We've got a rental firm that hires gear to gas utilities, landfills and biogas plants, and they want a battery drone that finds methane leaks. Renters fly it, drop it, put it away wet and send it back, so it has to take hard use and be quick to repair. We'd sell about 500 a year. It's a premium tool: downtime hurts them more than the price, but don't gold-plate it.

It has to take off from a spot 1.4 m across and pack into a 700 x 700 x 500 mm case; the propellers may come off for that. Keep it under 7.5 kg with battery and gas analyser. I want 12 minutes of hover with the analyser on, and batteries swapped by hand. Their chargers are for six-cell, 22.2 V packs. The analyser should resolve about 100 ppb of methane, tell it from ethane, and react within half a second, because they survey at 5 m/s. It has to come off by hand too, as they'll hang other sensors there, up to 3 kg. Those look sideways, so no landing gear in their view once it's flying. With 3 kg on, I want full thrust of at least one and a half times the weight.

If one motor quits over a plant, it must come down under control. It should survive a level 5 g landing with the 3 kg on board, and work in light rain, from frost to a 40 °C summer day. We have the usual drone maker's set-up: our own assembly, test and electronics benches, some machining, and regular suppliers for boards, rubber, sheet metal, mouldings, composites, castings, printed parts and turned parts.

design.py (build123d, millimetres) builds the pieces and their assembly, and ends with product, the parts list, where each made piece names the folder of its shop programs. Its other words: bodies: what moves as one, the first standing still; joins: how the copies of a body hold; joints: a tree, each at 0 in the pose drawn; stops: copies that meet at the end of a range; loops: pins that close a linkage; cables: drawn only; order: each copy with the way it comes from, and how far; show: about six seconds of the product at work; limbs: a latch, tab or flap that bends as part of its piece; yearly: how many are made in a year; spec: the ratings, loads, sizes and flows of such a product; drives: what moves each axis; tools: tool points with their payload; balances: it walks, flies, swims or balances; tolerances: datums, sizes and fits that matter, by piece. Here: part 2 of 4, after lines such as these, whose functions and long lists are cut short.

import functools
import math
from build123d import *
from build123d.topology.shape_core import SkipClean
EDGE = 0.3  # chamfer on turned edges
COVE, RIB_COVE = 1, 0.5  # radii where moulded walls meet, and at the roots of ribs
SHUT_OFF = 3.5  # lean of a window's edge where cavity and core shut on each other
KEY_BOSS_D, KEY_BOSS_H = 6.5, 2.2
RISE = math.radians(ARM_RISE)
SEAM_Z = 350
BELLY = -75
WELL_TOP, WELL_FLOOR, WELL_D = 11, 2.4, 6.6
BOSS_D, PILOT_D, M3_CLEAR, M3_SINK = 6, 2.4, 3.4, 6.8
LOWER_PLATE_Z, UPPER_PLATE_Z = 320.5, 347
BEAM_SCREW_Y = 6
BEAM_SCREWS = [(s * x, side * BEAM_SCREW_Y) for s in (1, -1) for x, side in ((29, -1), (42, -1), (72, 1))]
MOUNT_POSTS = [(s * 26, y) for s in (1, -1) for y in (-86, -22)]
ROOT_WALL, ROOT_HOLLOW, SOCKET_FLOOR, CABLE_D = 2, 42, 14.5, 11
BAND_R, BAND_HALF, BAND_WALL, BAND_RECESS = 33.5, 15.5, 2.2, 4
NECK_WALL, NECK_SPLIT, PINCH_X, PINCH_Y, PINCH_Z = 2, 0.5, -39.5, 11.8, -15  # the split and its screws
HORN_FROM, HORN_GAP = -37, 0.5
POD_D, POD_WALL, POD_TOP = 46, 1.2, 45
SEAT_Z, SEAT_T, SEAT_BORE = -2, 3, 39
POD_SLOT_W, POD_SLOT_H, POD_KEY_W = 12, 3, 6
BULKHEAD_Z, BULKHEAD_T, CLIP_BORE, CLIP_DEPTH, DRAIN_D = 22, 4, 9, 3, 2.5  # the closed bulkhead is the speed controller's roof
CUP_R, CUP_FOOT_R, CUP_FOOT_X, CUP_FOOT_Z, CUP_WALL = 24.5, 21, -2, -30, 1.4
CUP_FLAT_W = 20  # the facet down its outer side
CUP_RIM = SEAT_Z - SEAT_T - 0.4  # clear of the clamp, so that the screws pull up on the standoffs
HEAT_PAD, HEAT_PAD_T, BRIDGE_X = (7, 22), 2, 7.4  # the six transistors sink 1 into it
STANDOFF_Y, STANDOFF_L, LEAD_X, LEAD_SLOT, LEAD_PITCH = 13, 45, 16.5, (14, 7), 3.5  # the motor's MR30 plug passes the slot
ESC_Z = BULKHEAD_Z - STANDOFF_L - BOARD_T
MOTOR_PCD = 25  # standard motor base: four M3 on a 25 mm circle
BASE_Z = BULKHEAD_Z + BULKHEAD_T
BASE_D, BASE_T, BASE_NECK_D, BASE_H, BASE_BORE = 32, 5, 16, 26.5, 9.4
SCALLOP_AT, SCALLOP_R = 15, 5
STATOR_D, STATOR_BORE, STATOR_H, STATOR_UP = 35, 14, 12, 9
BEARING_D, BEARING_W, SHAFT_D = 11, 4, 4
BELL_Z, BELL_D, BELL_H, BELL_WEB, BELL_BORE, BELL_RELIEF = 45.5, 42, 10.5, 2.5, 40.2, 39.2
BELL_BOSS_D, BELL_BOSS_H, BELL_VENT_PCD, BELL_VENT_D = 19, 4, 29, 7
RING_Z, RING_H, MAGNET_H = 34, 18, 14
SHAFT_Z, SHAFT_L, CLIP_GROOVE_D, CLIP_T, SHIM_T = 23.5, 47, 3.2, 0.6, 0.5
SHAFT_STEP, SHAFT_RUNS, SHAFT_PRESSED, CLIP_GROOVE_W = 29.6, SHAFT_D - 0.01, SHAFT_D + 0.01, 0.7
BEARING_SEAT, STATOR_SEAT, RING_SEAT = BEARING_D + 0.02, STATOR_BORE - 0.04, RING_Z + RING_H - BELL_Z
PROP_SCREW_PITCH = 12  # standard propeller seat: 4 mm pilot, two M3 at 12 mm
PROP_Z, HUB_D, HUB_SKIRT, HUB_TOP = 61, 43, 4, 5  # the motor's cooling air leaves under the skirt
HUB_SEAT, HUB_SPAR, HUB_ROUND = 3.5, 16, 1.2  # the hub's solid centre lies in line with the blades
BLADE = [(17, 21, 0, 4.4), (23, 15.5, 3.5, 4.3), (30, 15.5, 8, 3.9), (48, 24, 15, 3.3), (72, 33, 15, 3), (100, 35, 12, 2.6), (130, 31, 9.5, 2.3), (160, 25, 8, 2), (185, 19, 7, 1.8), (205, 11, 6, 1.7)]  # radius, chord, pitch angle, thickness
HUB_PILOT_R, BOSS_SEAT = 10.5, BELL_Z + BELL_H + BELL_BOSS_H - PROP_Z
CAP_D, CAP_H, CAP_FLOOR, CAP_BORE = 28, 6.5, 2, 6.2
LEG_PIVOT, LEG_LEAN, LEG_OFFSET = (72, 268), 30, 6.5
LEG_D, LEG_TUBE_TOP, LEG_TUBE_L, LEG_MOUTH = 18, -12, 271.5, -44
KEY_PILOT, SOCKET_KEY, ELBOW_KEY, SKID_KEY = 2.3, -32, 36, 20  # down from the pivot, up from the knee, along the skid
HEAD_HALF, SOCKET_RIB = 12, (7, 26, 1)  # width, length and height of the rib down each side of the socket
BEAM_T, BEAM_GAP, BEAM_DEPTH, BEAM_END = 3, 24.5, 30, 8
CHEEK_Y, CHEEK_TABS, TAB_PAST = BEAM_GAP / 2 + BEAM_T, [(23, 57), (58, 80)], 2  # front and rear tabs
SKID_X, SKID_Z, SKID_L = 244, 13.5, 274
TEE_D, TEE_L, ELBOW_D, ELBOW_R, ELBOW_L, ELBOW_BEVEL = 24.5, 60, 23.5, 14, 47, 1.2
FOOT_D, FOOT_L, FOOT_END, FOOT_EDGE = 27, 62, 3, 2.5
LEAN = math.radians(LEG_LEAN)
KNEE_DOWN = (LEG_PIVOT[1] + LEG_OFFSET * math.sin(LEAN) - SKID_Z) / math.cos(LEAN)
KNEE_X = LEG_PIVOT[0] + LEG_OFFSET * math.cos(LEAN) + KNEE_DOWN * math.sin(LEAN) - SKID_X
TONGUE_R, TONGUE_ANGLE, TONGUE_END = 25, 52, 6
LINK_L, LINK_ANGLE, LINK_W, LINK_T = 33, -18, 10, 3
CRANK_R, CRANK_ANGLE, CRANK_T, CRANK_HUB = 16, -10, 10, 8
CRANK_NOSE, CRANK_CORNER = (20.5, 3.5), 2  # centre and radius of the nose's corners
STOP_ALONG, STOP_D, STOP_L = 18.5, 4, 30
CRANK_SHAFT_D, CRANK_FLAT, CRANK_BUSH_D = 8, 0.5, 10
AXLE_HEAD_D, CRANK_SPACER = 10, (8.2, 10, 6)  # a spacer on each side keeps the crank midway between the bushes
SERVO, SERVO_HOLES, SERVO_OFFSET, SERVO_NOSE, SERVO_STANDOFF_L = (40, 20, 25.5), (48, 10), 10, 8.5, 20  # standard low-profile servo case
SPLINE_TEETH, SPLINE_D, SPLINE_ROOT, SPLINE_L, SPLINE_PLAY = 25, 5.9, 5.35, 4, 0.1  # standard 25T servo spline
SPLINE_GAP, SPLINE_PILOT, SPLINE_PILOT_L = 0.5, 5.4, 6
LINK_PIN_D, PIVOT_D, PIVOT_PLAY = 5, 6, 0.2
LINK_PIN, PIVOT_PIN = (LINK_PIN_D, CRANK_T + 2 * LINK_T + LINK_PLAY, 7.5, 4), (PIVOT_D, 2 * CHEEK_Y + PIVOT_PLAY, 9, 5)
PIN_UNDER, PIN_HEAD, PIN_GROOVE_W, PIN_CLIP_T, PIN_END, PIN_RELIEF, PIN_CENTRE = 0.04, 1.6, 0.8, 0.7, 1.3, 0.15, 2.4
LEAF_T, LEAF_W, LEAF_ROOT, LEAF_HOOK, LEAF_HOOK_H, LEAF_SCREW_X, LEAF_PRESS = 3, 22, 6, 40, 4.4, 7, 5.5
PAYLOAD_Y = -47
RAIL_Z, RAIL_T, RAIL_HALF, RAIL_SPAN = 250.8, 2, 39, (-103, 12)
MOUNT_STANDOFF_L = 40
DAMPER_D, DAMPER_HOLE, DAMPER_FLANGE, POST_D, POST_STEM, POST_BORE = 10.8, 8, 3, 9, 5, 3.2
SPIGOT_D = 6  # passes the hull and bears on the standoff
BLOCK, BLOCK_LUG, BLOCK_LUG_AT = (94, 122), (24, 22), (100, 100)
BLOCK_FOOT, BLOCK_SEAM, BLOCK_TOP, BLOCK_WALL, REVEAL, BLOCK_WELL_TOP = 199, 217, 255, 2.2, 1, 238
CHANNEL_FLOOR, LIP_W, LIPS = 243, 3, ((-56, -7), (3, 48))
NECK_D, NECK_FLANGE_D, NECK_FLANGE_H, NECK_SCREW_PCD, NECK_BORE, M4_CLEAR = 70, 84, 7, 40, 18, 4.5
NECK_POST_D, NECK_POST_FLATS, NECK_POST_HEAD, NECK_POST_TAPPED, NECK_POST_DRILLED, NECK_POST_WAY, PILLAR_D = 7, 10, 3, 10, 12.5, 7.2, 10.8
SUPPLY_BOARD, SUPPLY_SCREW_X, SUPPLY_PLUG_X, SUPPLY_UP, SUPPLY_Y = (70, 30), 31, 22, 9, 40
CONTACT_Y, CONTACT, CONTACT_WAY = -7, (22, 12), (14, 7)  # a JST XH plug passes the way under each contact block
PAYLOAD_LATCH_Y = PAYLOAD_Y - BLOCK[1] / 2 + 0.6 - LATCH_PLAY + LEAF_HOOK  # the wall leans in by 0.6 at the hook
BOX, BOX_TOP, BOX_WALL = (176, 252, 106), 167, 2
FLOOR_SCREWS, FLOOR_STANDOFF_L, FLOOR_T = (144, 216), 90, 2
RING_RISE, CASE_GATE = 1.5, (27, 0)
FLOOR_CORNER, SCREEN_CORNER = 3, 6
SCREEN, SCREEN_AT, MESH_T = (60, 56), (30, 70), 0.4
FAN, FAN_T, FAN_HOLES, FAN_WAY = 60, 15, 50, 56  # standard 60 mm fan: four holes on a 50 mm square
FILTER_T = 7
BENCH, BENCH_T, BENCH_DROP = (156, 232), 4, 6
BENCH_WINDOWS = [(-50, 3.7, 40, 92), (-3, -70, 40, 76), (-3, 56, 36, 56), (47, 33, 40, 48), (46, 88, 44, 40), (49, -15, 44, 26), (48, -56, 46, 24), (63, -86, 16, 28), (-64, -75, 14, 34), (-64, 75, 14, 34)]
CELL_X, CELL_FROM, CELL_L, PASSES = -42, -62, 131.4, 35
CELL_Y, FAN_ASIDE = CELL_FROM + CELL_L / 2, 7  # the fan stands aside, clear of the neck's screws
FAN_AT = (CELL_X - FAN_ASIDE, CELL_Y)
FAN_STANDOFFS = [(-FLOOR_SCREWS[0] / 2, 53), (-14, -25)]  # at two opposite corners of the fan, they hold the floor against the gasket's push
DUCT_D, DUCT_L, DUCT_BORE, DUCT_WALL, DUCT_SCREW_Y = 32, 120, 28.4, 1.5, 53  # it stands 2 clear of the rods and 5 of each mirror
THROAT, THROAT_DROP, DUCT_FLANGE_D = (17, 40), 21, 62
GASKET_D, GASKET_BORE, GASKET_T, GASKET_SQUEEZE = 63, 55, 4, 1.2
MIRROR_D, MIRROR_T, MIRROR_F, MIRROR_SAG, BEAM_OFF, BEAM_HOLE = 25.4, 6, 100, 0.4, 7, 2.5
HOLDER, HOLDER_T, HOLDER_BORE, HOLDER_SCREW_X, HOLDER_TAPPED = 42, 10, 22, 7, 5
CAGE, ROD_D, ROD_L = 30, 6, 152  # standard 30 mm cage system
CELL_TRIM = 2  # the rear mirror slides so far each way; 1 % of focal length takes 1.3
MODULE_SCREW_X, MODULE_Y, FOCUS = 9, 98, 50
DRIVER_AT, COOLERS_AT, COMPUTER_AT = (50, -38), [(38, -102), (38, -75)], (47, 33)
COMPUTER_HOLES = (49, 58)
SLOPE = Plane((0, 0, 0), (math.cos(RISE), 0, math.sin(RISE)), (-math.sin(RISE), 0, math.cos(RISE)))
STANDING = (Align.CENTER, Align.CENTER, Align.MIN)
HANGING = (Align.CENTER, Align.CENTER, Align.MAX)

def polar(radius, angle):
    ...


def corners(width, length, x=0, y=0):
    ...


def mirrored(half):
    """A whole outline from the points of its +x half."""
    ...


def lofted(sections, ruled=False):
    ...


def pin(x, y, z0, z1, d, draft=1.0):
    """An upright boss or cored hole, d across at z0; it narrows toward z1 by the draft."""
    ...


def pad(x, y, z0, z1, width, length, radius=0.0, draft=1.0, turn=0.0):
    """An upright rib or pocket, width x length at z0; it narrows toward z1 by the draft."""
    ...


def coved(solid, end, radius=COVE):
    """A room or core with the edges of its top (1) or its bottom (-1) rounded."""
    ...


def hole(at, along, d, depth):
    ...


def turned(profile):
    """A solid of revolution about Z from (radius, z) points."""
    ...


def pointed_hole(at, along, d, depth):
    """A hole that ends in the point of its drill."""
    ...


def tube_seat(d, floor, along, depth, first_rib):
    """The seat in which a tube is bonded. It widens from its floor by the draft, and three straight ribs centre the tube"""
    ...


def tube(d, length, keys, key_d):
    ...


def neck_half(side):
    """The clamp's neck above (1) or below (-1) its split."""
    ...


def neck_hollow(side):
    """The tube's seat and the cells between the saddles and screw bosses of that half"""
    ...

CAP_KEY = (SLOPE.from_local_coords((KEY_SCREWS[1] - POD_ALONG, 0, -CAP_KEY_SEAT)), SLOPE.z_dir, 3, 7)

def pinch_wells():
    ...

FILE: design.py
def make_clamp_cap(drilled=True):
    """The lower half of the clamp's neck, bonded round the tube and screwed to the upper half. A boss seats the keying screw."""
    half, hollow = neck_half(-1), neck_hollow(-1)
    with BuildPart() as cap:
        add(half)
        add(pin(0, 0, 0, -40, 2 * BAND_R + 0.8, -0.6), mode=Mode.SUBTRACT)
        with Locations(SLOPE * Pos(HORN_FROM, 0, NECK_SPLIT)):  # the thin horns stand clear of the clamp and carry nothing
            Box(30, 2 * BAND_R, 2 * HORN_GAP, align=(Align.MIN, Align.CENTER, Align.CENTER), mode=Mode.SUBTRACT)
        add([hollow[0], *hollow[2:]], mode=Mode.SUBTRACT)
        add(hole(SLOPE.x_dir * -42, SLOPE.x_dir, CABLE_D + 1, 12), mode=Mode.SUBTRACT)
        add(pinch_wells(), mode=Mode.SUBTRACT)
        add(Solid.make_cone(KEY_BOSS_D / 2, KEY_BOSS_D / 2 + KEY_BOSS_H * math.tan(RISE + math.radians(3)), KEY_BOSS_H + 0.5, Plane(CAP_KEY[0], z_dir=SLOPE.z_dir)))
        if drilled:
            add(hole(*CAP_KEY), mode=Mode.SUBTRACT)
    return cap.part


MOTOR_SCREWS = [polar(MOTOR_PCD / 2, a) for a in range(45, 360, 90)]
STANDOFFS = [(0, s * STANDOFF_Y) for s in (1, -1)]
POD_SLOT_ANGLES = (45, 135, 225, 315)
DRAIN = ((-POD_D / 2, 0, BASE_Z + DRAIN_D / 2 + 0.1), (1, 0, 0), DRAIN_D, POD_WALL + 1)


def make_pod_housing():
    """A tube with the motor's bulkhead. Four slots at its rim let the cooling air out, and a drain the rain."""
    with BuildPart() as housing:
        with BuildSketch(Plane.XZ):
            outer, inner = POD_D / 2, POD_D / 2 - POD_WALL
            Polygon((outer - EDGE, SEAT_Z), (outer, SEAT_Z + EDGE), (outer, POD_TOP - EDGE), (outer - EDGE, POD_TOP), (inner, POD_TOP), (inner, BASE_Z), (CLIP_BORE / 2, BASE_Z), (CLIP_BORE / 2, BASE_Z - CLIP_DEPTH), (0, BASE_Z - CLIP_DEPTH), (0, BULKHEAD_Z), (inner, BULKHEAD_Z), (inner, SEAT_Z), align=None)
        revolve(axis=Axis.Z)
        with Locations((0, 0, POD_TOP)), PolarLocations(POD_D / 2, 4, POD_SLOT_ANGLES[0]):
            Box(8, POD_SLOT_W, POD_SLOT_H, align=HANGING, mode=Mode.SUBTRACT)
        with Locations((POD_D / 2, 0, SEAT_Z)):
            Box(8, POD_KEY_W, POD_SLOT_H, align=STANDING, mode=Mode.SUBTRACT)
        with BuildSketch(Plane.XY.offset(BULKHEAD_Z)):
            for places, d in ((MOTOR_SCREWS, M3_CLEAR), (STANDOFFS, 3)):
                with Locations(*places):
                    Circle(d / 2)
            with Locations((LEAD_X, 0)):
                SlotOverall(*LEAD_SLOT, rotation=90)
        extrude(amount=BULKHEAD_T, mode=Mode.SUBTRACT)
        add(hole(*DRAIN), mode=Mode.SUBTRACT)
    return housing.part


def cup_section(r, x, z, flat):
    """Round toward the arm, and drawn out to a flat of this half width on the far side."""
    with BuildSketch(Plane.XY.offset(z)) as section:
        with BuildLine():
            CenterArc((x, 0), r, 90, 180)
            for s in (1, -1):
                TangentArc((x, s * r), (x + r, s * flat), tangent=(1, 0))
            Line((x + r, flat), (x + r, -flat))
        make_face()
    return section.sketch.face()


def cup_form(inset):
    rows = (CUP_R, 0, CUP_RIM), (CUP_R - 0.06, 0, CUP_RIM - 2), (CUP_FOOT_R + inset / 9, CUP_FOOT_X, CUP_FOOT_Z + inset)
    return lofted([cup_section(r - inset, x, z, (CUP_FLAT_W - inset) / 2) for r, x, z in rows], True)


def cup_notch():
    """The way in for the arm's cables"""
    return pad(-CUP_R + 1, 0, -16, 0, 8, 10, 0, -3)


def cup_vents():
    return [pin(*polar(13.5, a), CUP_FOOT_Z + 3, CUP_FOOT_Z - 1, 4, -3).translate((CUP_FOOT_X, 0, 0)) for a in (138, 166, 194, 222)]


def cup_dimple(inset):
    """The floor is raised under the heat pad"""
    return pad(BRIDGE_X, 0, ESC_Z - HEAT_PAD_T - inset, CUP_FOOT_Z - 1, *(size + 1 - 2 * inset for size in HEAT_PAD), 2.4 - inset, -3)


def make_pod_cup(drilled=True):
    """The pod's lower end, which tapers to a facet on its outer side."""
    skin, room = cup_form(0), cup_form(CUP_WALL)
    room = room.fillet(1, room.faces().sort_by(Axis.Z)[0].edges()).cut(cup_dimple(0), *(pin(x, y, ESC_Z, CUP_FOOT_Z, 6.5, -3) for x, y in STANDOFFS))
    with BuildPart() as cup:
        add(skin)
        add([room, cup_dimple(CUP_WALL), cup_notch(), *cup_vents()], mode=Mode.SUBTRACT)
        if drilled:
            with Locations(Plane((0, 0, CUP_FOOT_Z), z_dir=(0, 0, -1), x_dir=(1, 0, 0))), Locations(*STANDOFFS):
                CounterSinkHole(M3_CLEAR / 2, M3_SINK / 2, 8, 90)
    return cup.part


# Rotor drive


def make_motor_base():
    """The cross-shaped foot and the tube that carries the stator outside and both bearings inside."""
    seat, tube_r = BEARING_SEAT / 2, STATOR_SEAT / 2
    outside = [(BASE_D / 2, 0), (BASE_D / 2, BASE_T), (BASE_NECK_D / 2, BASE_T), (BASE_NECK_D / 2, STATOR_UP), (tube_r, STATOR_UP), (tube_r, BASE_H - EDGE), (tube_r - EDGE, BASE_H)]
    inside = [(seat + EDGE, BASE_H), (seat, BASE_H - EDGE), (seat, BASE_H - BEARING_W), (BASE_BORE / 2, BASE_H - BEARING_W), (BASE_BORE / 2, BEARING_W), (seat, BEARING_W), (seat, EDGE), (seat + EDGE, 0)]
    with BuildPart() as base:
        with BuildSketch(Plane.XZ):
            Polygon(*outside, *inside, align=None)
        revolve(axis=Axis.Z)
        with BuildSketch():
            with PolarLocations(SCALLOP_AT, 4):
                Circle(SCALLOP_R)
            with Locations(*MOTOR_SCREWS):
                Circle(1.5)
        extrude(amount=BASE_T, mode=Mode.SUBTRACT)
    return base.part


def make_bell():
    """Carries the magnet ring; its boss is the propeller's seat."""
    top, floor, shoulder = BELL_H + BELL_BOSS_H, BELL_H - BELL_WEB, RING_SEAT
    outside = [(BELL_D / 2, 0), (BELL_D / 2, BELL_H - EDGE), (BELL_D / 2 - EDGE, BELL_H), (BELL_BOSS_D / 2, BELL_H), (BELL_BOSS_D / 2, top - 0.5), (BELL_BOSS_D / 2 - 0.5, top)]
    inside = [(SHAFT_D / 2 - 0.01, top), (SHAFT_D / 2 - 0.01, floor), (BELL_RELIEF / 2, floor), (BELL_RELIEF / 2, shoulder), (BELL_BORE / 2, shoulder), (BELL_BORE / 2, EDGE), (BELL_BORE / 2 + EDGE, 0)]
    with BuildPart() as bell:
        with BuildSketch(Plane.XZ):
            Polygon(*outside, *inside, align=None)
        revolve(axis=Axis.Z)
        with BuildSketch(Plane.XY.offset(floor)):
            with PolarLocations(BELL_VENT_PCD / 2, 6):
                Circle(BELL_VENT_D / 2)
            with GridLocations(0, PROP_SCREW_PITCH, 1, 2):
                Circle(1.5)
        extrude(amount=top - floor, mode=Mode.SUBTRACT)
    return bell.part


CLIP_UP = BASE_Z - SHIM_T - CLIP_T - SHAFT_Z


def make_motor_shaft():
    runs, pressed, groove, end, above = SHAFT_RUNS / 2, SHAFT_PRESSED / 2, CLIP_GROOVE_D / 2, SHAFT_D / 2 - EDGE, CLIP_UP + CLIP_GROOVE_W
    lower = [(0, 0), (end, 0), (runs, EDGE), (runs, CLIP_UP), (groove, CLIP_UP), (groove, above), (runs, above), (runs, SHAFT_STEP)]
    with BuildPart() as shaft:
        with BuildSketch(Plane.XZ):
            Polygon(*lower, (pressed, SHAFT_STEP + 0.1), (pressed, SHAFT_L - EDGE), (end, SHAFT_L), (0, SHAFT_L), align=None)
        revolve(axis=Axis.Z)
    return shaft.part


def aerofoil(radius, chord, pitch, thickness):
    """A blade section across X; the leading edge is toward +y."""
    points = []
    for k in range(20):
        c, s = polar(1, 18 * k + 90)
        depth = thickness * math.copysign(abs(s) ** 0.6, s) * (0.5 + 0.15 * s) * (1 + 0.15 * c)
        points.append(Vector(radius, c * chord / 2, c * chord / 2 * math.tan(math.radians(pitch)) + depth))
    return Face(Wire(Edge.make_spline(points, periodic=True, parameters=list(range(21)))))


def hub_hollow():
    """The pilot over the bell's boss, and a room on each side of the spar that joins the blades"""
    under = -HUB_SKIRT - 1
    with BuildPart() as room:
        add(turned([(11.3, under), (19.5, under), (19.2, 0.6), (15.6, 1.6), (11.6, 1.6)]))
        add(pad(0, 0, under, HUB_SEAT, HUB_D + 1, HUB_SPAR, 0, -1), mode=Mode.SUBTRACT)
    beneath = turned([(11.3, under), (19.5, under), (19.4, BOSS_SEAT - HUB_ROUND), (19.4 - HUB_ROUND, BOSS_SEAT), (11.4 + HUB_ROUND, BOSS_SEAT), (11.4, BOSS_SEAT - HUB_ROUND)])
    return [room.part, beneath, pin(0, 0, BOSS_SEAT, under, BELL_BOSS_D + 0.15, -1)]


def propeller(hand):
    """Two twisted blades on a hub. It lifts turning anticlockwise from above for hand 1, clockwise for -1."""
    r = HUB_D / 2
    blade, hollow = lofted([aerofoil(*row) for row in BLADE]), hub_hollow()
    blade = blade if hand > 0 else blade.mirror(Plane.XZ)
    with BuildPart() as prop:
        with BuildSketch(Plane.XZ):
            Polygon((0, -HUB_SKIRT), (r - 0.08, -HUB_SKIRT), (r, 0), (r - 0.2, 2.6), (CAP_D / 2 + 1.6, HUB_TOP), (CAP_D / 2 + 0.3, HUB_TOP), (CAP_D / 2 + 0.2, HUB_SEAT), (0, HUB_SEAT), align=None)
        revolve(axis=Axis.Z)
        add([blade, blade.rotate(Axis.Z, 180)])
        add(hollow, mode=Mode.SUBTRACT)
        add([pin(x, 0, HUB_SEAT, BOSS_SEAT - 1, d, 0.5) for x, d in ((0, SHAFT_D + 0.15), (PROP_SCREW_PITCH / 2, 3.3), (-PROP_SCREW_PITCH / 2, 3.3))], mode=Mode.SUBTRACT)
    return prop.part


def make_propeller_ccw():
    return propeller(1)


def make_propeller_cw():
    return propeller(-1)


CAP_RIM, CAP_FLAT_D, CAP_DOME_R, CAP_PILOT = 3.5, 8, 22, SHAFT_D + 0.2


def make_hub_cap():
    with BuildPart() as cap:
        with BuildSketch(Plane.XZ):
            with BuildLine():
                Polyline((CAP_FLAT_D / 2, CAP_H), (CAP_PILOT / 2, CAP_H), (CAP_PILOT / 2, 0), (CAP_D / 2, 0), (CAP_D / 2, CAP_RIM))
                RadiusArc((CAP_D / 2, CAP_RIM), (CAP_FLAT_D / 2, CAP_H), -CAP_DOME_R)
            make_face()
        revolve(axis=Axis.Z)
        with Locations((0, 0, CAP_H)), GridLocations(PROP_SCREW_PITCH, 0, 2, 1):
            CounterBoreHole(M3_CLEAR / 2, CAP_BORE / 2, CAP_H - CAP_FLOOR)
    return cap.part


# Legs

TONGUE_AT = Vector(LEG_PIVOT) + polar(TONGUE_R, TONGUE_ANGLE)
CRANK_PIN_AT = TONGUE_AT - polar(LINK_L, LINK_ANGLE)
CRANK_AT = CRANK_PIN_AT - polar(CRANK_R, CRANK_ANGLE)
CRANK_FLANK = math.degrees(math.atan2(*CRANK_NOSE[::-1]) + math.acos((CRANK_HUB - CRANK_CORNER) / math.hypot(*CRANK_NOSE)))  # the way that its upper flank faces
STOP_AT = CRANK_AT + polar(CRANK_HUB + STOP_D / 2, CRANK_ANGLE + CRANK_FLANK) + polar(STOP_ALONG, CRANK_ANGLE + CRANK_FLANK - 90)
SERVO_SCREWS = corners(*SERVO_HOLES, CRANK_AT.X - SERVO_OFFSET, CRANK_AT.Y)
BEAM_TOP = LOWER_PLATE_Z - LEG_PIVOT[1]
PIVOT_BORE, CRANK_BORE, LINK_BORE = PIVOT_D + 0.02, CRANK_SHAFT_D + 0.02, LINK_PIN_D + 0.02


def cheek_outline():
    """The upright of a cheek, about the pivots' height."""
    x, start = LEG_PIVOT[0], BEAM_TOP - 2 * BEAM_T
    foot = [(x - 10, -9), (x + BEAM_END, -9), (x + BEAM_END, start)]
    with BuildSketch() as upright:
        Polygon(*mirrored([(x - 28, BEAM_TOP - BEAM_DEPTH), (x - 15, 20), *foot]), align=None)
        fillet([v for v in upright.vertices() if v.Y < start - BEAM_T], 6)
    return upright.sketch


def on_both_sides(at):
    """Where a place of the right-hand retract and its mirror image lie on a cheek."""
    x, z, *_ = at
    return [(s * x, z - LEG_PIVOT[1]) for s in (1, -1)]


def cheek_holes(rear):
    """Place and finished diameter of the holes for pins and bushes in an upright."""
    holes = [(LEG_PIVOT, PIVOT_BORE), (STOP_AT, STOP_D + (-0.02 if rear else 0.03)), (CRANK_AT, CRANK_BUSH_D - 0.02)]
    return [(place, d) for at, d in holes for place in on_both_sides(at)]


def cheek_sinks(rear):
    """The servos' standoffs are held by screws that lie flush inside the front cheek, where the link pins pass."""
    return [] if rear else [(x, BEAM_GAP / 2, z) for at in SERVO_SCREWS for x, z in on_both_sides(at)]


def cheek_screws(rear):
    return [x for x, y in BEAM_SCREWS if (y > 0) == rear]


def cheek(rear):
    """A beam across the hull that carries both legs' pivots and cranks; it stands at +y and two tabs fold inward under the plate."""
    (start, end), outside, upright = CHEEK_TABS[rear], 2 * BEAM_T, cheek_outline()
    with BuildPart() as beam:
        with BuildSketch(Plane.YZ.offset(start)):
            with Locations((CHEEK_Y - outside, BEAM_TOP - outside)):
                Circle(outside)
                Circle(BEAM_T, mode=Mode.SUBTRACT)
                Rectangle(outside, outside, align=Align.MIN, mode=Mode.INTERSECT)
            with Locations((-TAB_PAST, BEAM_TOP - BEAM_T)):
                Rectangle(TAB_PAST + CHEEK_Y - outside, BEAM_T, align=Align.MIN)
        extrude(amount=end - start)
        mirror(about=Plane.YZ)
        with BuildSketch(Plane.XZ.offset(-CHEEK_Y)):
            add(upright)
            for at, d in cheek_holes(rear):
                with Locations(at):
                    Circle(d / 2, mode=Mode.SUBTRACT)
        extrude(amount=BEAM_T)
        add([hole((x, BEAM_SCREW_Y, BEAM_TOP), (0, 0, -1), M3_CLEAR, BEAM_T) for x in cheek_screws(rear)], mode=Mode.SUBTRACT)
        for at in cheek_sinks(rear):
            with Locations(Plane(at, z_dir=(0, -1, 0))):
                CounterSinkHole(M3_CLEAR / 2, M3_SINK / 2, BEAM_T, 90)
    return beam.part


def make_front_cheek():
    return cheek(False)


def make_rear_cheek():
    return cheek(True)


CRANK_THREAD = ((0, -CRANK_HUB, CRANK_T / 2), (0, 1, 0), 4, CRANK_HUB)
CRANK_HUB_END, CRANK_FLANK_END = Vector(polar(CRANK_HUB, CRANK_FLANK)), Vector(CRANK_NOSE) + polar(CRANK_CORNER, CRANK_FLANK)
CRANK_TIP = Vector(CRANK_NOSE) + (CRANK_CORNER, 0)


def make_crank():
    """A set screw holds it on the flat of its axle; its nose reaches past the link pin to the stop"""
    with BuildPart() as crank:
        with BuildSketch():
            with BuildLine():
                RadiusArc((-CRANK_HUB, 0), CRANK_HUB_END, CRANK_HUB)
                Line(CRANK_HUB_END, CRANK_FLANK_END)
                RadiusArc(CRANK_FLANK_END, CRANK_TIP, CRANK_CORNER)
                Line(CRANK_TIP, (CRANK_TIP.X, 0))
                mirror(about=Plane.XZ)
            make_face()
        extrude(amount=CRANK_T)
        for x, d in ((0, CRANK_BORE), (CRANK_R, LINK_BORE)):
            with Locations((x, 0, CRANK_T)):
                CounterSinkHole(d / 2, d / 2 + EDGE, counter_sink_angle=90)
        add(hole(*CRANK_THREAD), mode=Mode.SUBTRACT)
    return crank.part


AXLE_FROM = SERVO_NOSE + SPLINE_GAP  # from the servo's lugs
AXLE_HEAD, AXLE_MIDDLE = SERVO_STANDOFF_L - AXLE_FROM - 0.5, SERVO_STANDOFF_L + CHEEK_Y - AXLE_FROM
AXLE_D, AXLE_L, AXLE_FLAT_L = CRANK_SHAFT_D - 0.01, AXLE_MIDDLE + CHEEK_Y + 1, 6


def spline_outline(more=0.0):
    return [polar(((SPLINE_ROOT if k % 2 else SPLINE_D) + more) / 2, k * 180 / SPLINE_TEETH) for k in range(2 * SPLINE_TEETH)]


def make_crank_axle():
    """It runs in both cheeks and carries the links' force; the servo's spline slides into its head and only turns it"""
    r, head, pilot = AXLE_D / 2, AXLE_HEAD_D / 2, SPLINE_PILOT / 2
    socket, centre = [(0, SPLINE_PILOT_L), (pilot, SPLINE_PILOT_L), (pilot, 0)], [(PIN_CENTRE / 2, AXLE_L), (0, AXLE_L - PIN_CENTRE / 2)]
    with BuildPart() as axle:
        with BuildSketch(Plane.XZ):
            Polygon(*socket, (head - EDGE, 0), (head, EDGE), (head, AXLE_HEAD), (r, AXLE_HEAD), (r, AXLE_L - EDGE), (r - EDGE, AXLE_L), *centre, align=None)
        revolve(axis=Axis.Z)
        with BuildSketch():
            Polygon(*spline_outline(SPLINE_PLAY), align=None)
        extrude(amount=SPLINE_L, mode=Mode.SUBTRACT)
        with Locations((CRANK_SHAFT_D / 2, 0, AXLE_MIDDLE)):
            Box(2 * CRANK_FLAT, CRANK_SHAFT_D, AXLE_FLAT_L, mode=Mode.SUBTRACT)
    return axle.part


def pin_length(grip):
    return grip + PIN_GROOVE_W + PIN_END


def clevis_pin(d, grip, head_d, groove_d):
    """From under its head, where a relief lets the wheel run out; its tip has a centre hole."""
    r, head, groove, clip, tip = (d - PIN_UNDER) / 2, head_d / 2, groove_d / 2, -grip, -pin_length(grip)
    top = [(0, PIN_HEAD), (head - 2 * EDGE, PIN_HEAD), (head, PIN_HEAD - 2 * EDGE), (head, 0), (r - PIN_RELIEF, 0), (r - PIN_RELIEF, -PIN_GROOVE_W), (r, -PIN_GROOVE_W)]
    end = [(r, clip), (groove, clip), (groove, clip - PIN_GROOVE_W), (r, clip - PIN_GROOVE_W), (r, tip + EDGE), (r - EDGE, tip), (PIN_CENTRE / 2, tip), (0, tip + PIN_CENTRE / 2)]
    with BuildPart() as part:
        with BuildSketch(Plane.XZ):
            Polygon(*top, *end, align=None)
        revolve(axis=Axis.Z)
    return part.part


def make_link_pin():
    return clevis_pin(*LINK_PIN)


def make_pivot_pin():
    return clevis_pin(*PIVOT_PIN)


def make_link(drilled=True):
    with BuildPart() as link:
        with BuildSketch(), Locations((LINK_L / 2, 0)):
            SlotCenterToCenter(LINK_L, LINK_W)
        extrude(amount=LINK_T)
        if drilled:
            add([hole((x, 0, 0), (0, 0, 1), LINK_BORE, LINK_T) for x in (0, LINK_L)], mode=Mode.SUBTRACT)
    return link.part


SOCKET_HALF = HEAD_HALF - 0.3
SOCKET_KEY_HOLE = ((LEG_OFFSET - SOCKET_HALF, 0, SOCKET_KEY), (1, 0, 0), 3.1, 5)
SOCKET_EYE = Vector(polar(TONGUE_R, TONGUE_ANGLE - LEG_LEAN))
SOCKET_BORES = [(Vector(), PIVOT_D + 0.03), (SOCKET_EYE, LINK_PIN_D + 0.03)]  # cored small, then drilled and reamed straight


def leg_bore():
    return tube_seat(LEG_D, (LEG_OFFSET, 0, LEG_TUBE_TOP), (0, 0, -1), LEG_TUBE_TOP - LEG_MOUTH, (1, 0, 0))

def make_leg_socket(drilled=True):
    outer, inner, neck = LEG_OFFSET + HEAD_HALF, LEG_OFFSET - HEAD_HALF, LEG_TUBE_TOP - 1
    inside_eye = [tuple(SOCKET_EYE + polar(TONGUE_END - 2.6, a)) for a in (-25, 102)]
    rib_w, rib_l, rib_h = SOCKET_RIB
    with BuildPart() as head:
        with BuildSketch(Plane.XZ):
            with BuildLine():
                end = CenterArc(SOCKET_EYE, TONGUE_END, -25, 127)
                Polyline(tuple(end @ 1), (-3, 10), (-7, 6), (-7, -5), (inner, neck), (outer + 1, neck), tuple(end @ 0))
            make_face()
        extrude(amount=HEAD_HALF, both=True, taper=0.6)
        with BuildSketch(Plane.XZ), Locations((LEG_OFFSET, (LEG_TUBE_TOP + LEG_MOUTH) / 2)):
            Rectangle(2 * SOCKET_HALF, LEG_TUBE_TOP - LEG_MOUTH)
        extrude(amount=SOCKET_HALF, both=True, taper=0.6)
        chamfer([e for e in head.edges() if abs(abs(e.center().Y) - SOCKET_HALF) < 0.01 and e.length > 25], 4.5)
        with BuildSketch(Plane.XZ), Locations((LEG_OFFSET, LEG_MOUTH + 1 + rib_l / 2)):
            Rectangle(rib_w, rib_l)
        extrude(amount=SOCKET_HALF + rib_h, both=True, taper=1)
        add(leg_bore(), mode=Mode.SUBTRACT)
        with BuildSketch(Plane.XZ.offset(CRANK_T / 2)):
            Polygon((28, -4), (36, -4), (36, 22), (6, 22), (9.5, 12), (16.5, 4), align=None)
        beside = extrude(amount=HEAD_HALF, taper=-1, mode=Mode.SUBTRACT)
        mirror(beside, Plane.XZ, mode=Mode.SUBTRACT)
        with BuildSketch(Plane.XZ.offset(HEAD_HALF)):
            Polygon((-4.4, -5), (-3.4, -9.6), (18.2, -9.6), *inside_eye, (-1.8, 7.6), (-4.4, 5), align=None)
            with Locations(*(at for at, _ in SOCKET_BORES)):
                Circle(5.6, mode=Mode.SUBTRACT)
        pocket = extrude(amount=1.5 - HEAD_HALF, taper=0.6, mode=Mode.SUBTRACT)
        mirror(pocket, Plane.XZ, mode=Mode.SUBTRACT)
        add([Solid.make_cone(d / 2 - 0.4, d / 2 - 0.28, HEAD_HALF, Plane((at.X, 0, at.Y), z_dir=(0, s, 0))) for at, d in SOCKET_BORES for s in (1, -1)], mode=Mode.SUBTRACT)
        if drilled:
            add([hole(*SOCKET_KEY_HOLE), *(hole((at.X, -HEAD_HALF, at.Y), (0, 1, 0), d, 2 * HEAD_HALF) for at, d in SOCKET_BORES)], mode=Mode.SUBTRACT)
    return head.part


LEG_TUBE_END = KNEE_DOWN + LEG_TUBE_TOP - LEG_TUBE_L  # up from the knee
LEG_TUBE_KEYS, SKID_TUBE_KEYS = [ELBOW_KEY - LEG_TUBE_END, LEG_TUBE_L + SOCKET_KEY - LEG_TUBE_TOP], [SKID_L / 2 + SKID_KEY]


def make_leg_tube():
    return tube(LEG_D, LEG_TUBE_L, LEG_TUBE_KEYS, KEY_PILOT)


def make_skid_tube():
    return tube(LEG_D, SKID_L, SKID_TUBE_KEYS, KEY_PILOT)


UP_LEG = Vector(-math.sin(LEAN), 0, math.cos(LEAN))
OUT_OF_LEG = Vector(math.cos(LEAN), 0, math.sin(LEAN))
KNEE = Vector(KNEE_X, 0, 0)
SKID_BORE = (Vector(0, -TEE_L / 2, 0), Vector(0, 1, 0), LEG_D + 0.25, TEE_L + 1)  # cored, then drilled straight to guide the painted tube in its glue
TEE_KEY_HOLES = [(KNEE + UP_LEG * ELBOW_KEY - OUT_OF_LEG * ELBOW_D / 2, OUT_OF_LEG, 3.1, 5), (Vector(0.2 - TEE_D / 2, SKID_KEY, 0), Vector(1, 0, 0), 3.1, 5)]


def elbow(d):
    with BuildPart() as bend:
        with BuildLine() as path:
            FilletPolyline(KNEE + UP_LEG * ELBOW_L, KNEE, (0, 0, 0), radius=ELBOW_R)
        with BuildSketch(Plane(KNEE + UP_LEG * ELBOW_L, z_dir=UP_LEG)):
            Circle(d / 2)
        sweep(path=path.line)
    return bend.part


def elbow_bore():
    """The leg's seat, the cored bend below it and its drain"""
    end = LEG_TUBE_END
    relief = Solid.make_cone(LEG_D / 2 - 0.7, LEG_D / 2 - 1.1, end + 16, Plane(KNEE + UP_LEG * end, z_dir=-UP_LEG))
    relief = (relief & elbow(ELBOW_D - 4)).cut(hole((0, -20, 0), (0, 1, 0), LEG_D + 3.4, 40), pad(0, 0, 0, -20, LEG_D + 3.4, 40, 0, -1).rotate(Axis.Y, -LEG_LEAN))
    return tube_seat(LEG_D, KNEE + UP_LEG * end, UP_LEG, ELBOW_L - end, OUT_OF_LEG).fuse(relief, Solid.make_cone(1.7, 1.4, 16, Plane(KNEE, z_dir=-UP_LEG)))


def make_skid_tee(drilled=True):
    """The leg's socket bends outward into the sleeve round the skid."""
    bend, bores = elbow(ELBOW_D), [elbow_bore(), *(Solid.make_cone(LEG_D / 2 - 0.4, LEG_D / 2 - 0.1, TEE_L / 2, Plane((0, 0, 0), z_dir=(0, s, 0))) for s in (1, -1))]
    with BuildPart() as tee:
        add(bend)
        chamfer(tee.faces().filter_by(GeomType.PLANE).sort_by(Axis.Z)[-1].edges(), ELBOW_BEVEL)
        with BuildSketch(Plane.XZ):
            Circle(TEE_D / 2)
        extrude(amount=TEE_L / 2, both=True, taper=0.6)
        add([*bores, *(Solid.make_cone(3, 3.2, 12, Plane((-9.8, 0, 13), z_dir=(0, s, 0))) for s in (1, -1))], mode=Mode.SUBTRACT)
        if drilled:
            add([hole(at - along, along, d, depth + 1) for at, along, d, depth in (SKID_BORE, *TEE_KEY_HOLES)], mode=Mode.SUBTRACT)
    return tee.part


def make_skid_foot():
    with BuildPart() as foot:
        with BuildSketch(Plane.XZ) as profile:
            Polygon((0, 0), (FOOT_D / 2, 0), (FOOT_D / 2, FOOT_L), (LEG_D / 2 - 0.2, FOOT_L), (LEG_D / 2 - 0.2, FOOT_END), (0, FOOT_END), align=None)
            fillet([v for v in profile.vertices() if v.X > LEG_D / 2], FOOT_EDGE)
        revolve(axis=Axis.Z)
    return foot.part


# Payload mount

POST_TOP, POST_SHOULDER = SEAM_Z + BELLY, RAIL_Z + RAIL_T + DAMPER_FLANGE
DAMPER_H = RAIL_T + 2 * DAMPER_FLANGE
POST_L = POST_TOP - POST_SHOULDER + DAMPER_H
SPIGOT_END = POST_L + LOWER_PLATE_Z - MOUNT_STANDOFF_L - POST_TOP
NECK_SCREWS = [polar(NECK_SCREW_PCD / 2, a) for a in range(45, 360, 90)]


def make_mount_post():
    with BuildPart() as post:
        with BuildSketch(Plane.XZ):
            bore, stem, body, spigot = POST_BORE / 2, POST_STEM / 2, POST_D / 2, SPIGOT_D / 2
            Polygon((bore, 0), (stem - EDGE, 0), (stem, EDGE), (stem, DAMPER_H), (body, DAMPER_H), (body, POST_L), (spigot, POST_L), (spigot, SPIGOT_END - EDGE), (spigot - EDGE, SPIGOT_END), (bore, SPIGOT_END), align=None)
        revolve(axis=Axis.Z)
    return post.part


def make_damper():
    with BuildPart() as damper:
        with BuildSketch(Plane.XZ) as profile:
            low, high = DAMPER_FLANGE, DAMPER_FLANGE + RAIL_T
            Polygon((POST_STEM / 2, 0), (DAMPER_D / 2, 0), (DAMPER_D / 2, low), (DAMPER_HOLE / 2, low), (DAMPER_HOLE / 2, high), (DAMPER_D / 2, high), (DAMPER_D / 2, DAMPER_H), (POST_STEM / 2, DAMPER_H), align=None)
            fillet([v for v in profile.vertices() if v.X > DAMPER_HOLE / 2 + 1], 0.8)
        revolve(axis=Axis.Z)
    return damper.part


def make_rail():
    front, rear = RAIL_SPAN
    with BuildPart() as rail:
        with BuildSketch() as plan:
            with Locations((0, (front + rear) / 2)):
                Rectangle(2 * RAIL_HALF, rear - front)
            chamfer(plan.vertices().group_by(Axis.Y)[-1], 4)
            with Locations((0, -10)):
                RectangleRounded(32, 30, 4, mode=Mode.SUBTRACT)
            with Locations((0, PAYLOAD_Y + CONTACT_Y)):
                RectangleRounded(*CONTACT_WAY, 1, mode=Mode.SUBTRACT)
            for places, d in ((MOUNT_POSTS, DAMPER_HOLE), ([(s * LEAF_SCREW_X, PAYLOAD_LATCH_Y) for s in (1, -1)], M3_CLEAR)):
                with Locations(*places):
                    Circle(d / 2, mode=Mode.SUBTRACT)
        extrude(amount=RAIL_T)
    return rail.part


def block_form(z0, z1, inset):
    """The mount block's outline with its four lugs, drawn with draft from z0 to z1; heights count from its seam."""
    (w, l), (lug_w, lug_l), (x, y) = BLOCK, BLOCK_LUG, (v / 2 for v in BLOCK_LUG_AT)
    with BuildPart() as form:
        for z, less in ((z0, inset), (z1, inset + abs(z1 - z0) * math.tan(math.radians(1)))):
            with BuildSketch(Plane.XY.offset(z)) as plan:
                outer, step = x + lug_w / 2 - less, y - lug_l / 2 + less
                Polygon(*mirrored([(outer, less - l / 2), (outer, -step), (w / 2 - less, -step), (w / 2 - less, step), (outer, step), (outer, l / 2 - less)]), align=None)
                fillet([v for v in plan.vertices() if abs(v.X) > x], 8 - less)
                fillet([v for v in plan.vertices() if abs(v.X) < w / 2 + 0.01 and abs(v.Y) < y], 2 + less)
        loft(ruled=True)
    return form.part


BLOCK_SCREWS = corners(*BLOCK_LUG_AT)
TOP_H, FLOOR_H, RAIL_H, WELL_H, FOOT_H = (z - BLOCK_SEAM for z in (BLOCK_TOP, CHANNEL_FLOOR, RAIL_Z, BLOCK_WELL_TOP, BLOCK_FOOT))


def lip_window(side, start, end):
    """The core's way to the underside of a lip. Its outer face guides the rail; the other three shut on the cavity."""
    top, low = RAIL_H + RAIL_T + 0.3, FLOOR_H - 3
    with BuildPart() as window:
        for z in (top, low):
            lean, draft = ((top - z) * math.tan(math.radians(a)) for a in (SHUT_OFF, 0.6))
            inner, outer = RAIL_HALF - LIP_W - 0.2 - lean, RAIL_HALF + 0.3 + draft
            with BuildSketch(Plane.XY.offset(z)), Locations((side * (inner + outer) / 2, (start + end) / 2)):
                Rectangle(outer - inner, end - start + 2 * lean)
        loft(ruled=True)
    return window.part


def block_room():
    """Inside the upper half, with the windows under the lips that grip the rail"""
    trough = pad(0, 0, FLOOR_H - 2, TOP_H, 2 * RAIL_HALF + 4.6, 140, 0, -1)
    bosses = [pin(x, y, WELL_H, TOP_H, BOSS_D, -0.7).cut(pin(x, y, WELL_H, TOP_H - BLOCK_WALL, PILOT_D, 0.5)) for x, y in BLOCK_SCREWS]
    room = block_form(0, TOP_H - BLOCK_WALL, BLOCK_WALL).cut(trough).solid()
    under_roof = [e for e in room.edges() if e.bounding_box().min.Z > FLOOR_H - 3]
    room = room.fillet(COVE, [e for e in under_roof if abs(e.center().Y) > 1 or e.center().Z > FLOOR_H])
    return room.cut(*bosses).fuse(block_form(0, 2, 1.05), *(lip_window(s, *lip) for s in (1, -1) for lip in LIPS))


def block_channel():
    wide = 2 * (RAIL_HALF - LIP_W)
    channel = pad(0, 11.5, FLOOR_H, TOP_H + 1, wide - 0.4, 140, 0, -1)
    cuts = [channel.fillet(COVE, channel.edges().group_by(Axis.Z)[0].sort_by(Axis.Y)[:1]), pad(0, -60, RAIL_H - 0.3, TOP_H + 1, wide - 0.6, 10, 0, -1)]
    cuts += [pad(0, (a + b) / 2, RAIL_H, TOP_H + 1, 2 * RAIL_HALF + 0.6, b - a + 0.4, 0, -1) for a, b in ((LIPS[0][1], LIPS[1][0]), (LIPS[1][1], 70))]
    return [*cuts, pad(0, CONTACT_Y, FLOOR_H - 3, FLOOR_H + 1, *CONTACT_WAY, 1, -1)]


def make_block_top():
    skin, room, channel = block_form(0, TOP_H, 0), block_room(), block_channel()
    with BuildPart() as top:
        add(skin)
        fillet(top.faces().sort_by(Axis.Z)[-1].edges(), 1.5)
        add(room, mode=Mode.SUBTRACT)
        add(channel, mode=Mode.SUBTRACT)
    return top.part


def block_windows():
    """Screw wells and holes in the lower half"""
    floor = WELL_H - WELL_FLOOR
    wells = [pin(x, y, floor, FOOT_H - 1, WELL_D, -0.7).fuse(pin(x, y, floor, WELL_H + 1, M3_CLEAR, 0.5)) for x, y in BLOCK_SCREWS]
    return [*wells, *(pin(x, y, FOOT_H + BLOCK_WALL + 1, FOOT_H - 1, d, -1) for x, y, d in ((0, 0, NECK_BORE + 4.2), *((*p, NECK_POST_WAY) for p in NECK_SCREWS)))]


def make_block_bottom():
    skin, lip = block_form(-REVEAL, FOOT_H, 0), block_form(-REVEAL, 2, 1.2)
    room, windows, floor = coved(block_form(2, FOOT_H + BLOCK_WALL, BLOCK_WALL), -1), block_windows(), FOOT_H + BLOCK_WALL
    with BuildPart() as bottom:
        add(skin)
        fillet(bottom.faces().sort_by(Axis.Z)[0].edges(), 1.5)
        add(lip)
        add(room, mode=Mode.SUBTRACT)
        add([pin(x, y, WELL_H, floor, WELL_D + 3, -0.7) for x, y in BLOCK_SCREWS])
        for x in (SUPPLY_SCREW_X, -SUPPLY_SCREW_X):
            add(pin(x, SUPPLY_Y, floor + SUPPLY_UP, floor, BOSS_D, -1).cut(pin(x, SUPPLY_Y, floor + SUPPLY_UP, floor, PILOT_D, 0.5)))
        with BuildSketch(Plane.XY.offset(floor)), Locations(*NECK_SCREWS):  # nests for the heads of the neck's posts
            RegularPolygon(NECK_POST_FLATS / 2 + 1.5, 6, major_radius=False)
            RegularPolygon(NECK_POST_FLATS / 2 - 0.04, 6, major_radius=False, mode=Mode.SUBTRACT)
        extrude(amount=NECK_POST_HEAD, taper=0.7)
        add(windows, mode=Mode.SUBTRACT)
    return bottom.part


NECK_H = BLOCK_FOOT - BOX_TOP
NECK_POST_L = BENCH_DROP + NECK_H + BLOCK_WALL


def make_neck_post():
    """The bench is screwed against its end, metal on metal; case, neck and block only lie between the bench and its head"""
    with BuildPart() as post:
        Cylinder(NECK_POST_D / 2, NECK_POST_L, align=STANDING)
        chamfer(post.faces().sort_by(Axis.Z)[0].edges(), EDGE)
        with BuildSketch(Plane.XY.offset(NECK_POST_L)):
            RegularPolygon(NECK_POST_FLATS / 2, 6, major_radius=False)
        extrude(amount=NECK_POST_HEAD)
        add([hole((0, 0, 0), (0, 0, 1), 4, NECK_POST_TAPPED), pointed_hole((0, 0, 0), (0, 0, 1), 3.3, NECK_POST_DRILLED)], mode=Mode.SUBTRACT)
    return post.part


def make_neck():
    """Four posts run through its pillars from the optical bench to the block."""
    r, flange, bore = NECK_D / 2, NECK_FLANGE_D / 2, NECK_BORE / 2
    outside = [(flange, 0), (flange - 0.2, NECK_FLANGE_H - 1), (flange - 1.2, NECK_FLANGE_H), (r, NECK_FLANGE_H), (r - 0.5, NECK_H), (bore + 2, NECK_H), (bore + 1.9, NECK_H + 2), (bore, NECK_H + 2)]
    inside = [(bore + 0.1, NECK_H - 2), (r - 2.5, NECK_H - 2), (r - 2, NECK_FLANGE_H - 2), (flange - 2.2, NECK_FLANGE_H - 2), (flange - 2, 0)]
    with BuildPart() as neck:
        with BuildSketch(Plane.XZ) as profile:
            Polygon(*outside, *inside, align=None)
            fillet([profile.vertices().sort_by_distance(corner)[0] for corner in (outside[3], inside[1], inside[3])], COVE)
            fillet(profile.vertices().sort_by_distance(inside[2])[0], COVE + 2)
        revolve(axis=Axis.Z)
        add([pin(x, y, 0, NECK_H - 1, PILLAR_D, -0.7) for x, y in NECK_SCREWS])
        fillet([e for e in neck.edges(Select.NEW) if abs(e.center().Z - NECK_H + 2) < 0.01], RIB_COVE)
        add([pin(x, y, 0, NECK_H + 1, NECK_POST_WAY, -0.6) for x, y in NECK_SCREWS], mode=Mode.SUBTRACT)
    return neck.part


# Analyser

BENCH_UNDER = -BENCH_DROP - BENCH_T
CELL_Z = BENCH_UNDER - HOLDER / 2
MIRRORS_Y = (CELL_FROM + MIRROR_SAG, CELL_FROM + CELL_L - MIRROR_SAG)
HOLDERS_Y = (MIRRORS_Y[0] - HOLDER_T / 2, MIRRORS_Y[1] + HOLDER_T / 2)

# The beam steps round the mirrors' axis at each pass. It enters level, and after 35 passes, 4.6 m, it meets the far mirror's hole.
SPOT_STEP = math.degrees(math.acos(1 - CELL_L / (2 * MIRROR_F)))
SPOTS = [90 + (0.5 - n) * SPOT_STEP for n in range(PASSES + 1)]


def beam_at(first, last, y):
    """Where a pass from spot first on the front mirror to spot last on the rear one lies at y, from the cell's axis."""
    part = (y - CELL_FROM) / CELL_L
    return [round(a + (b - a) * part, 1) for a, b in zip(polar(BEAM_OFF, SPOTS[first]), polar(BEAM_OFF, SPOTS[last]))]


BEAM_IN, BEAM_OUT = beam_at(0, 1, -MODULE_Y), beam_at(PASSES - 1, PASSES, MODULE_Y)
LASER_YAW = -math.degrees(math.atan(2 * polar(BEAM_OFF, SPOTS[1])[0] / CELL_L))
LASER_AT, PARABOLA_AT = (CELL_X + BEAM_IN[0], -MODULE_Y), (CELL_X + BEAM_OUT[0], MODULE_Y)
DETECTOR_AT = (PARABOLA_AT[0] + FOCUS, MODULE_Y)
FLOOR_Z = BENCH_UNDER - FLOOR_STANDOFF_L - FLOOR_T
FAN_Z = FLOOR_Z + FLOOR_T + MESH_T + FILTER_T
DUCT_MOUTH = FAN_Z + FAN_T + GASKET_T - GASKET_SQUEEZE - CELL_Z
DUCT_SCREWS = [(CELL_X, CELL_Y + s * DUCT_SCREW_Y) for s in (1, -1)]
FLOOR = tuple(size - 2 * BOX_WALL - 1.2 for size in BOX[:2])
FLOOR_STANDOFFS = [*corners(*FLOOR_SCREWS), *FAN_STANDOFFS]
MODULES_AT = [PARABOLA_AT, DETECTOR_AT, DRIVER_AT, *COOLERS_AT]
BENCH_SLOTS = [(CELL_X + s * HOLDER_SCREW_X, HOLDERS_Y[1]) for s in (1, -1)]
BENCH_SCREWS = [
    *((LASER_AT[0] + x, LASER_AT[1] + y) for x, y in (polar(s * MODULE_SCREW_X, LASER_YAW) for s in (1, -1))),
    *((x + s * MODULE_SCREW_X, y) for x, y in MODULES_AT for s in (1, -1)),
    *((CELL_X + s * HOLDER_SCREW_X, y) for y in HOLDERS_Y for s in (1, -1)),
    *corners(*COMPUTER_HOLES, *COMPUTER_AT),
    *FLOOR_STANDOFFS,
]


def make_analyser_case():
    """A plain box, open underneath; one degree of draft"""
    with BuildPart() as case:
        add(pad(0, 0, -BOX[2], 0, BOX[0], BOX[1], 3.5, 1))
        fillet(case.faces().sort_by(Axis.Z)[-1].edges(), 1.2)
        add(coved(pad(0, 0, -BOX[2], -BOX_WALL, BOX[0] - 2 * BOX_WALL, BOX[1] - 2 * BOX_WALL, 3, 1), 1), mode=Mode.SUBTRACT)
        add([pin(x, y, -BOX_WALL, -BENCH_DROP, PILLAR_D + 0.6) for x, y in NECK_SCREWS])
        add(turned([(NECK_FLANGE_D / 2 - 3.4, 0), (NECK_FLANGE_D / 2 - 2.2, 0), (NECK_FLANGE_D / 2 - 2.3, RING_RISE), (NECK_FLANGE_D / 2 - 3.3, RING_RISE)]))
        add(pin(*CASE_GATE, 0, RING_RISE, 6, 3))
        add([pin(x, y, -BENCH_DROP - 1, 1, d, -1) for x, y, d in ((0, 0, NECK_BORE), *((*p, NECK_POST_WAY) for p in NECK_SCREWS))], mode=Mode.SUBTRACT)
    return case.part


FAN_SCREWS = corners(FAN_HOLES, FAN_HOLES, *FAN_AT)


def make_analyser_floor():
    """Outside air is drawn in through a filter, blown through the cell's duct, and leaves past the computer in the far corner"""
    with BuildPart() as floor:
        with BuildSketch():
            RectangleRounded(*FLOOR, FLOOR_CORNER)
            with Locations(SCREEN_AT):
                RectangleRounded(*SCREEN, SCREEN_CORNER, mode=Mode.SUBTRACT)
            with Locations(FAN_AT):
                Circle(FAN_WAY / 2, mode=Mode.SUBTRACT)
            with Locations(*FLOOR_STANDOFFS, *FAN_SCREWS):
                Circle(M3_CLEAR / 2, mode=Mode.SUBTRACT)
        extrude(amount=FLOOR_T)
    return floor.part


def make_optical_bench():
    with BuildPart() as bench:
        with BuildSketch():
            RectangleRounded(*BENCH, 6)
            for x, y, width, length in BENCH_WINDOWS:
                with Locations((x, y)):
                    RectangleRounded(width, length, 5, mode=Mode.SUBTRACT)
            for places, d in ((BENCH_SCREWS + DUCT_SCREWS, M3_CLEAR), (NECK_SCREWS, M4_CLEAR), ([(0, 0)], NECK_BORE)):
                with Locations(*places):
                    Circle(d / 2, mode=Mode.SUBTRACT)
            with Locations(*BENCH_SLOTS):
                SlotCenterToCenter(2 * CELL_TRIM, M3_CLEAR, 90, mode=Mode.SUBTRACT)
        extrude(amount=BENCH_T)
    return bench.part


def holder_holes():
    """Tapped holes in the edges: two for the bench, a set screw at the mirror and one at each rod."""
    bench = [((s * HOLDER_SCREW_X, HOLDER / 2, -HOLDER_T / 2), (0, -1, 0), 3, HOLDER_TAPPED) for s in (1, -1)]
    mirror_screw = ((0, -HOLDER / 2, -MIRROR_T / 2), (0, 1, 0), 3, (HOLDER - MIRROR_D) / 2 + 1.5)
    return [*bench, mirror_screw] + [((math.copysign(HOLDER / 2, x), y, -HOLDER_T / 2), (-x, 0, 0), 3, (HOLDER - CAGE) / 2) for x, y in corners(CAGE, CAGE)]


def make_mirror_holder():
    """A plate of the cage; the mirror lies in its face, z = 0, and is turned from behind until the beam meets its hole."""
    with BuildPart() as holder:
        Box(HOLDER, HOLDER, HOLDER_T, align=HANGING)
        CounterBoreHole(HOLDER_BORE / 2, MIRROR_D / 2 + 0.05, MIRROR_T)
        with Locations(*corners(CAGE, CAGE)):
            Hole(ROD_D / 2 + 0.01)
        add([hole(*h) for h in holder_holes()], mode=Mode.SUBTRACT)
    return holder.part


FUNNEL_PATH = [(-FAN_ASIDE, DUCT_MOUTH), (-FAN_ASIDE, DUCT_MOUTH + 2), (0, -THROAT_DROP), (0, -8)]


def funnel(wall):
    """From the fan up between the lower rods into the tube; without a wall, the passage."""
    (width, length), mouth = THROAT, FAN_WAY / 2 + 0.5
    sizes = [(mouth, mouth), (mouth - 0.1, mouth - 0.1), (width / 2, length / 2), (width / 2 - 0.3, length / 2 - 0.3)]
    return lofted([Face(Wire(Edge.make_ellipse(b + wall, a + wall, Plane((x, 0, z), (0, 1, 0), (0, 0, 1))))) for (x, z), (a, b) in zip(FUNNEL_PATH, sizes)], True)


DUCT_PILOTS = [((0, s * DUCT_SCREW_Y, HOLDER / 2), (0, 0, -1), PILOT_D, 9) for s in (1, -1)]


def duct_bores():
    end = DUCT_BORE / 2 + DUCT_L / 2 * math.tan(math.radians(0.55))
    return [Solid.make_cone(DUCT_BORE / 2, end, DUCT_L / 2, Plane((0, 0, 0), z_dir=(0, s, 0))) for s in (1, -1)]


def make_cell_duct(drilled=True):
    """A tube round the beam. Outside air enters at its middle, sweeps both halves and spills into the case past the mirrors, so none of the case's air reaches the cell.
    The fan drives 1.4 l/s through the filter and the 0.15 l from there to the mirrors: nine tenths of a step show in 0.25 s"""
    passage, skin = funnel(0), funnel(DUCT_WALL)
    with BuildPart() as duct:
        with BuildSketch(Plane.XZ):
            Circle(DUCT_D / 2)
        extrude(amount=DUCT_L / 2, both=True)
        add([skin, *(pin(0, s * DUCT_SCREW_Y, HOLDER / 2, DUCT_BORE / 2, BOSS_D, -1) for s in (1, -1))])
        fillet(duct.edges(Select.NEW), DUCT_WALL / 2)
        with Locations((-FAN_ASIDE, 0, DUCT_MOUTH)):
            Cylinder(DUCT_FLANGE_D / 2, DUCT_WALL, align=STANDING)
        add(duct_bores(), mode=Mode.SUBTRACT)
        add(passage, mode=Mode.SUBTRACT)
        if drilled:
            add([hole(*h) for h in DUCT_PILOTS], mode=Mode.SUBTRACT)
    return duct.part


def make_fan_gasket():
    """Self-adhesive foam on the duct's mouth; it also keeps the fan's shaking from the optics"""
    with BuildPart() as gasket:
        with BuildSketch():
            Circle(GASKET_D / 2)
            Circle(GASKET_BORE / 2, mode=Mode.SUBTRACT)
        extrude(amount=GASKET_T)
    return gasket.part


# Bought parts


def ring(bore, outside, height, align=STANDING):
    with BuildPart() as part:
        Cylinder(outside / 2, height, align=align)
        Hole(bore / 2)
    return part.part


def screw(head, d, length, key=0):
    """A screw from the (radius, z) points of its head; key is the size of its hexagon socket."""
    with BuildPart() as part:
        with BuildSketch(Plane.XZ):
            Polygon((0, -length), (d * 0.38, -length), (d / 2, d * 0.12 - length), *head, (0, head[-1][1]), align=None)
        revolve(axis=Axis.Z)
        with BuildSketch(Plane.XY.offset(head[-1][1])):
            if key:
                RegularPolygon(key / 2, 6, major_radius=False)
            else:
                Rectangle(d, 0.7)
                Rectangle(0.7, d)
        extrude(amount=-0.35 * d, mode=Mode.SUBTRACT)
    return part.part


def button_screw(d, length):
    return screw([(d / 2, 0), (0.95 * d, 0), (0.95 * d, 0.08 * d), (0.8 * d, 0.33 * d), (0.42 * d, 0.55 * d)], d, length, d / 2 + 0.5)


def cap_screw(d, length):
    r = 0.75 * d + 0.5
    return screw([(d / 2, 0), (r, 0), (r, 0.9 * d), (r - 0.3, d)], d, length, d / 2 + 1)


def sunk_screw(length):
    return screw([(1.5, -1.86), (3.36, 0)], 3, length, 2)


def tapping_screw(length):
    return screw([(1.45, 0), (2.75, 0), (2.75, 1.3), (1.8, 2.4)], 2.9, length)


def set_screw(d, length):
    return screw([(d / 2, 0)], d, length, d / 2)


def hexagon(flats, height, bore, depth=None):
    with BuildPart() as part:
        with BuildSketch():
            RegularPolygon(flats / 2, 6, major_radius=False)
        extrude(amount=height)
        add([hole((0, 0, z), (0, 0, way), bore, depth or height) for z, way in ((0, 1), (height, -1))], mode=Mode.SUBTRACT)
    return part.part


def stud_standoff():
    with BuildPart() as part:
        with BuildSketch():
            RegularPolygon(2.5, 6, major_radius=False)
        extrude(amount=-STANDOFF_L)
        Cylinder(1.5, 6, align=STANDING)
        add(hole((0, 0, -STANDOFF_L), (0, 0, 1), 3, 10), mode=Mode.SUBTRACT)
    return part.part


def dowel(d, length):
    with BuildPart() as part:
        Cylinder(d / 2, length, align=STANDING)
        chamfer(part.edges().filter_by(GeomType.CIRCLE), d / 10)
    return part.part


def open_ring(bore, outside, height, gap):
    with BuildPart() as part:
        add(ring(bore, outside, height))
        Box(outside, gap, height, align=(Align.MIN, Align.CENTER, Align.MIN), mode=Mode.SUBTRACT)
    return part.part


def stator():
    """Twelve wound teeth."""
    with BuildPart() as part:
        with BuildSketch():
            Circle(STATOR_D / 2)
            Circle(STATOR_D / 2 - 1.2, mode=Mode.SUBTRACT)
            with PolarLocations(STATOR_D / 2, 12, 15):
                Rectangle(4, 1.6, mode=Mode.SUBTRACT)
            Circle(9.6)
            with PolarLocations(13, 12):
                Rectangle(7.6, 2)
            Circle(STATOR_BORE / 2, mode=Mode.SUBTRACT)
        extrude(amount=STATOR_H)
        with BuildSketch(Plane.YZ.offset(9.8)), Locations((0, STATOR_H / 2)):
            SlotOverall(STATOR_H + 4.6, 4.7, rotation=90)
        coil = extrude(amount=6, mode=Mode.PRIVATE)
        add([coil.rotate(Axis.Z, a) for a in range(0, 360, 30)])
    return part.part


def magnet_ring():
    """Fourteen magnets in a steel flux ring."""
    with BuildPart() as part:
        with BuildSketch():
            Circle(BELL_BORE / 2 - 0.02)
            Circle(BELL_BORE / 2 - 0.9, mode=Mode.SUBTRACT)
        extrude(amount=RING_H)
        with BuildSketch(), PolarLocations(STATOR_D / 2 + 1.15, 14):
            Rectangle(1.7, 6.4)
        extrude(amount=MAGNET_H)
    return part.part


def ranger():
    with BuildPart() as part:
        Cylinder(8, 12, align=STANDING)
        with BuildSketch():
            Circle(1.2)
            with PolarLocations(3.3, 4, 45):
                Circle(1.2)
            with PolarLocations(6, 4):
                SlotOverall(5, 1.8, rotation=90)
        extrude(amount=0.8, mode=Mode.SUBTRACT)
    return part.part


def flanged_bush(shaft, outside, length, flange_d, flange):
    bore = shaft / 2 + 0.025
    return turned([(bore, -flange), (flange_d / 2, -flange), (flange_d / 2, 0), (outside / 2, 0), (outside / 2, length - EDGE), (outside / 2 - EDGE / 2, length), (bore, length)])


def sleeve_bush(shaft, outside, length):
    bore = shaft / 2 + 0.025
    return turned([(bore, 0), (outside / 2, 0), (outside / 2, length - EDGE), (outside / 2 - EDGE / 2, length), (bore, length)])


def sleeve_nut(d, length, screw_d):
    """From under its head. A screw in its far end clamps it between the two cheeks of a fork."""
    r, bore, head, top = d / 2, screw_d / 2, 0.95 * screw_d, 0.55 * screw_d
    with BuildPart() as part:
        add(turned([(0, 10 - length), (bore, 10 - length), (bore, -length), (r - 0.15, -length), (r, EDGE - length), (r, 0), (head, 0), (head, 0.3), (0.85 * head, 0.65 * top), (0.45 * head, top), (0, top)]))
        with BuildSketch(Plane.XY.offset(top)):
            RegularPolygon(screw_d / 4 + 0.25, 6, major_radius=False)
        extrude(amount=0.3 - top, mode=Mode.SUBTRACT)
    return part.part
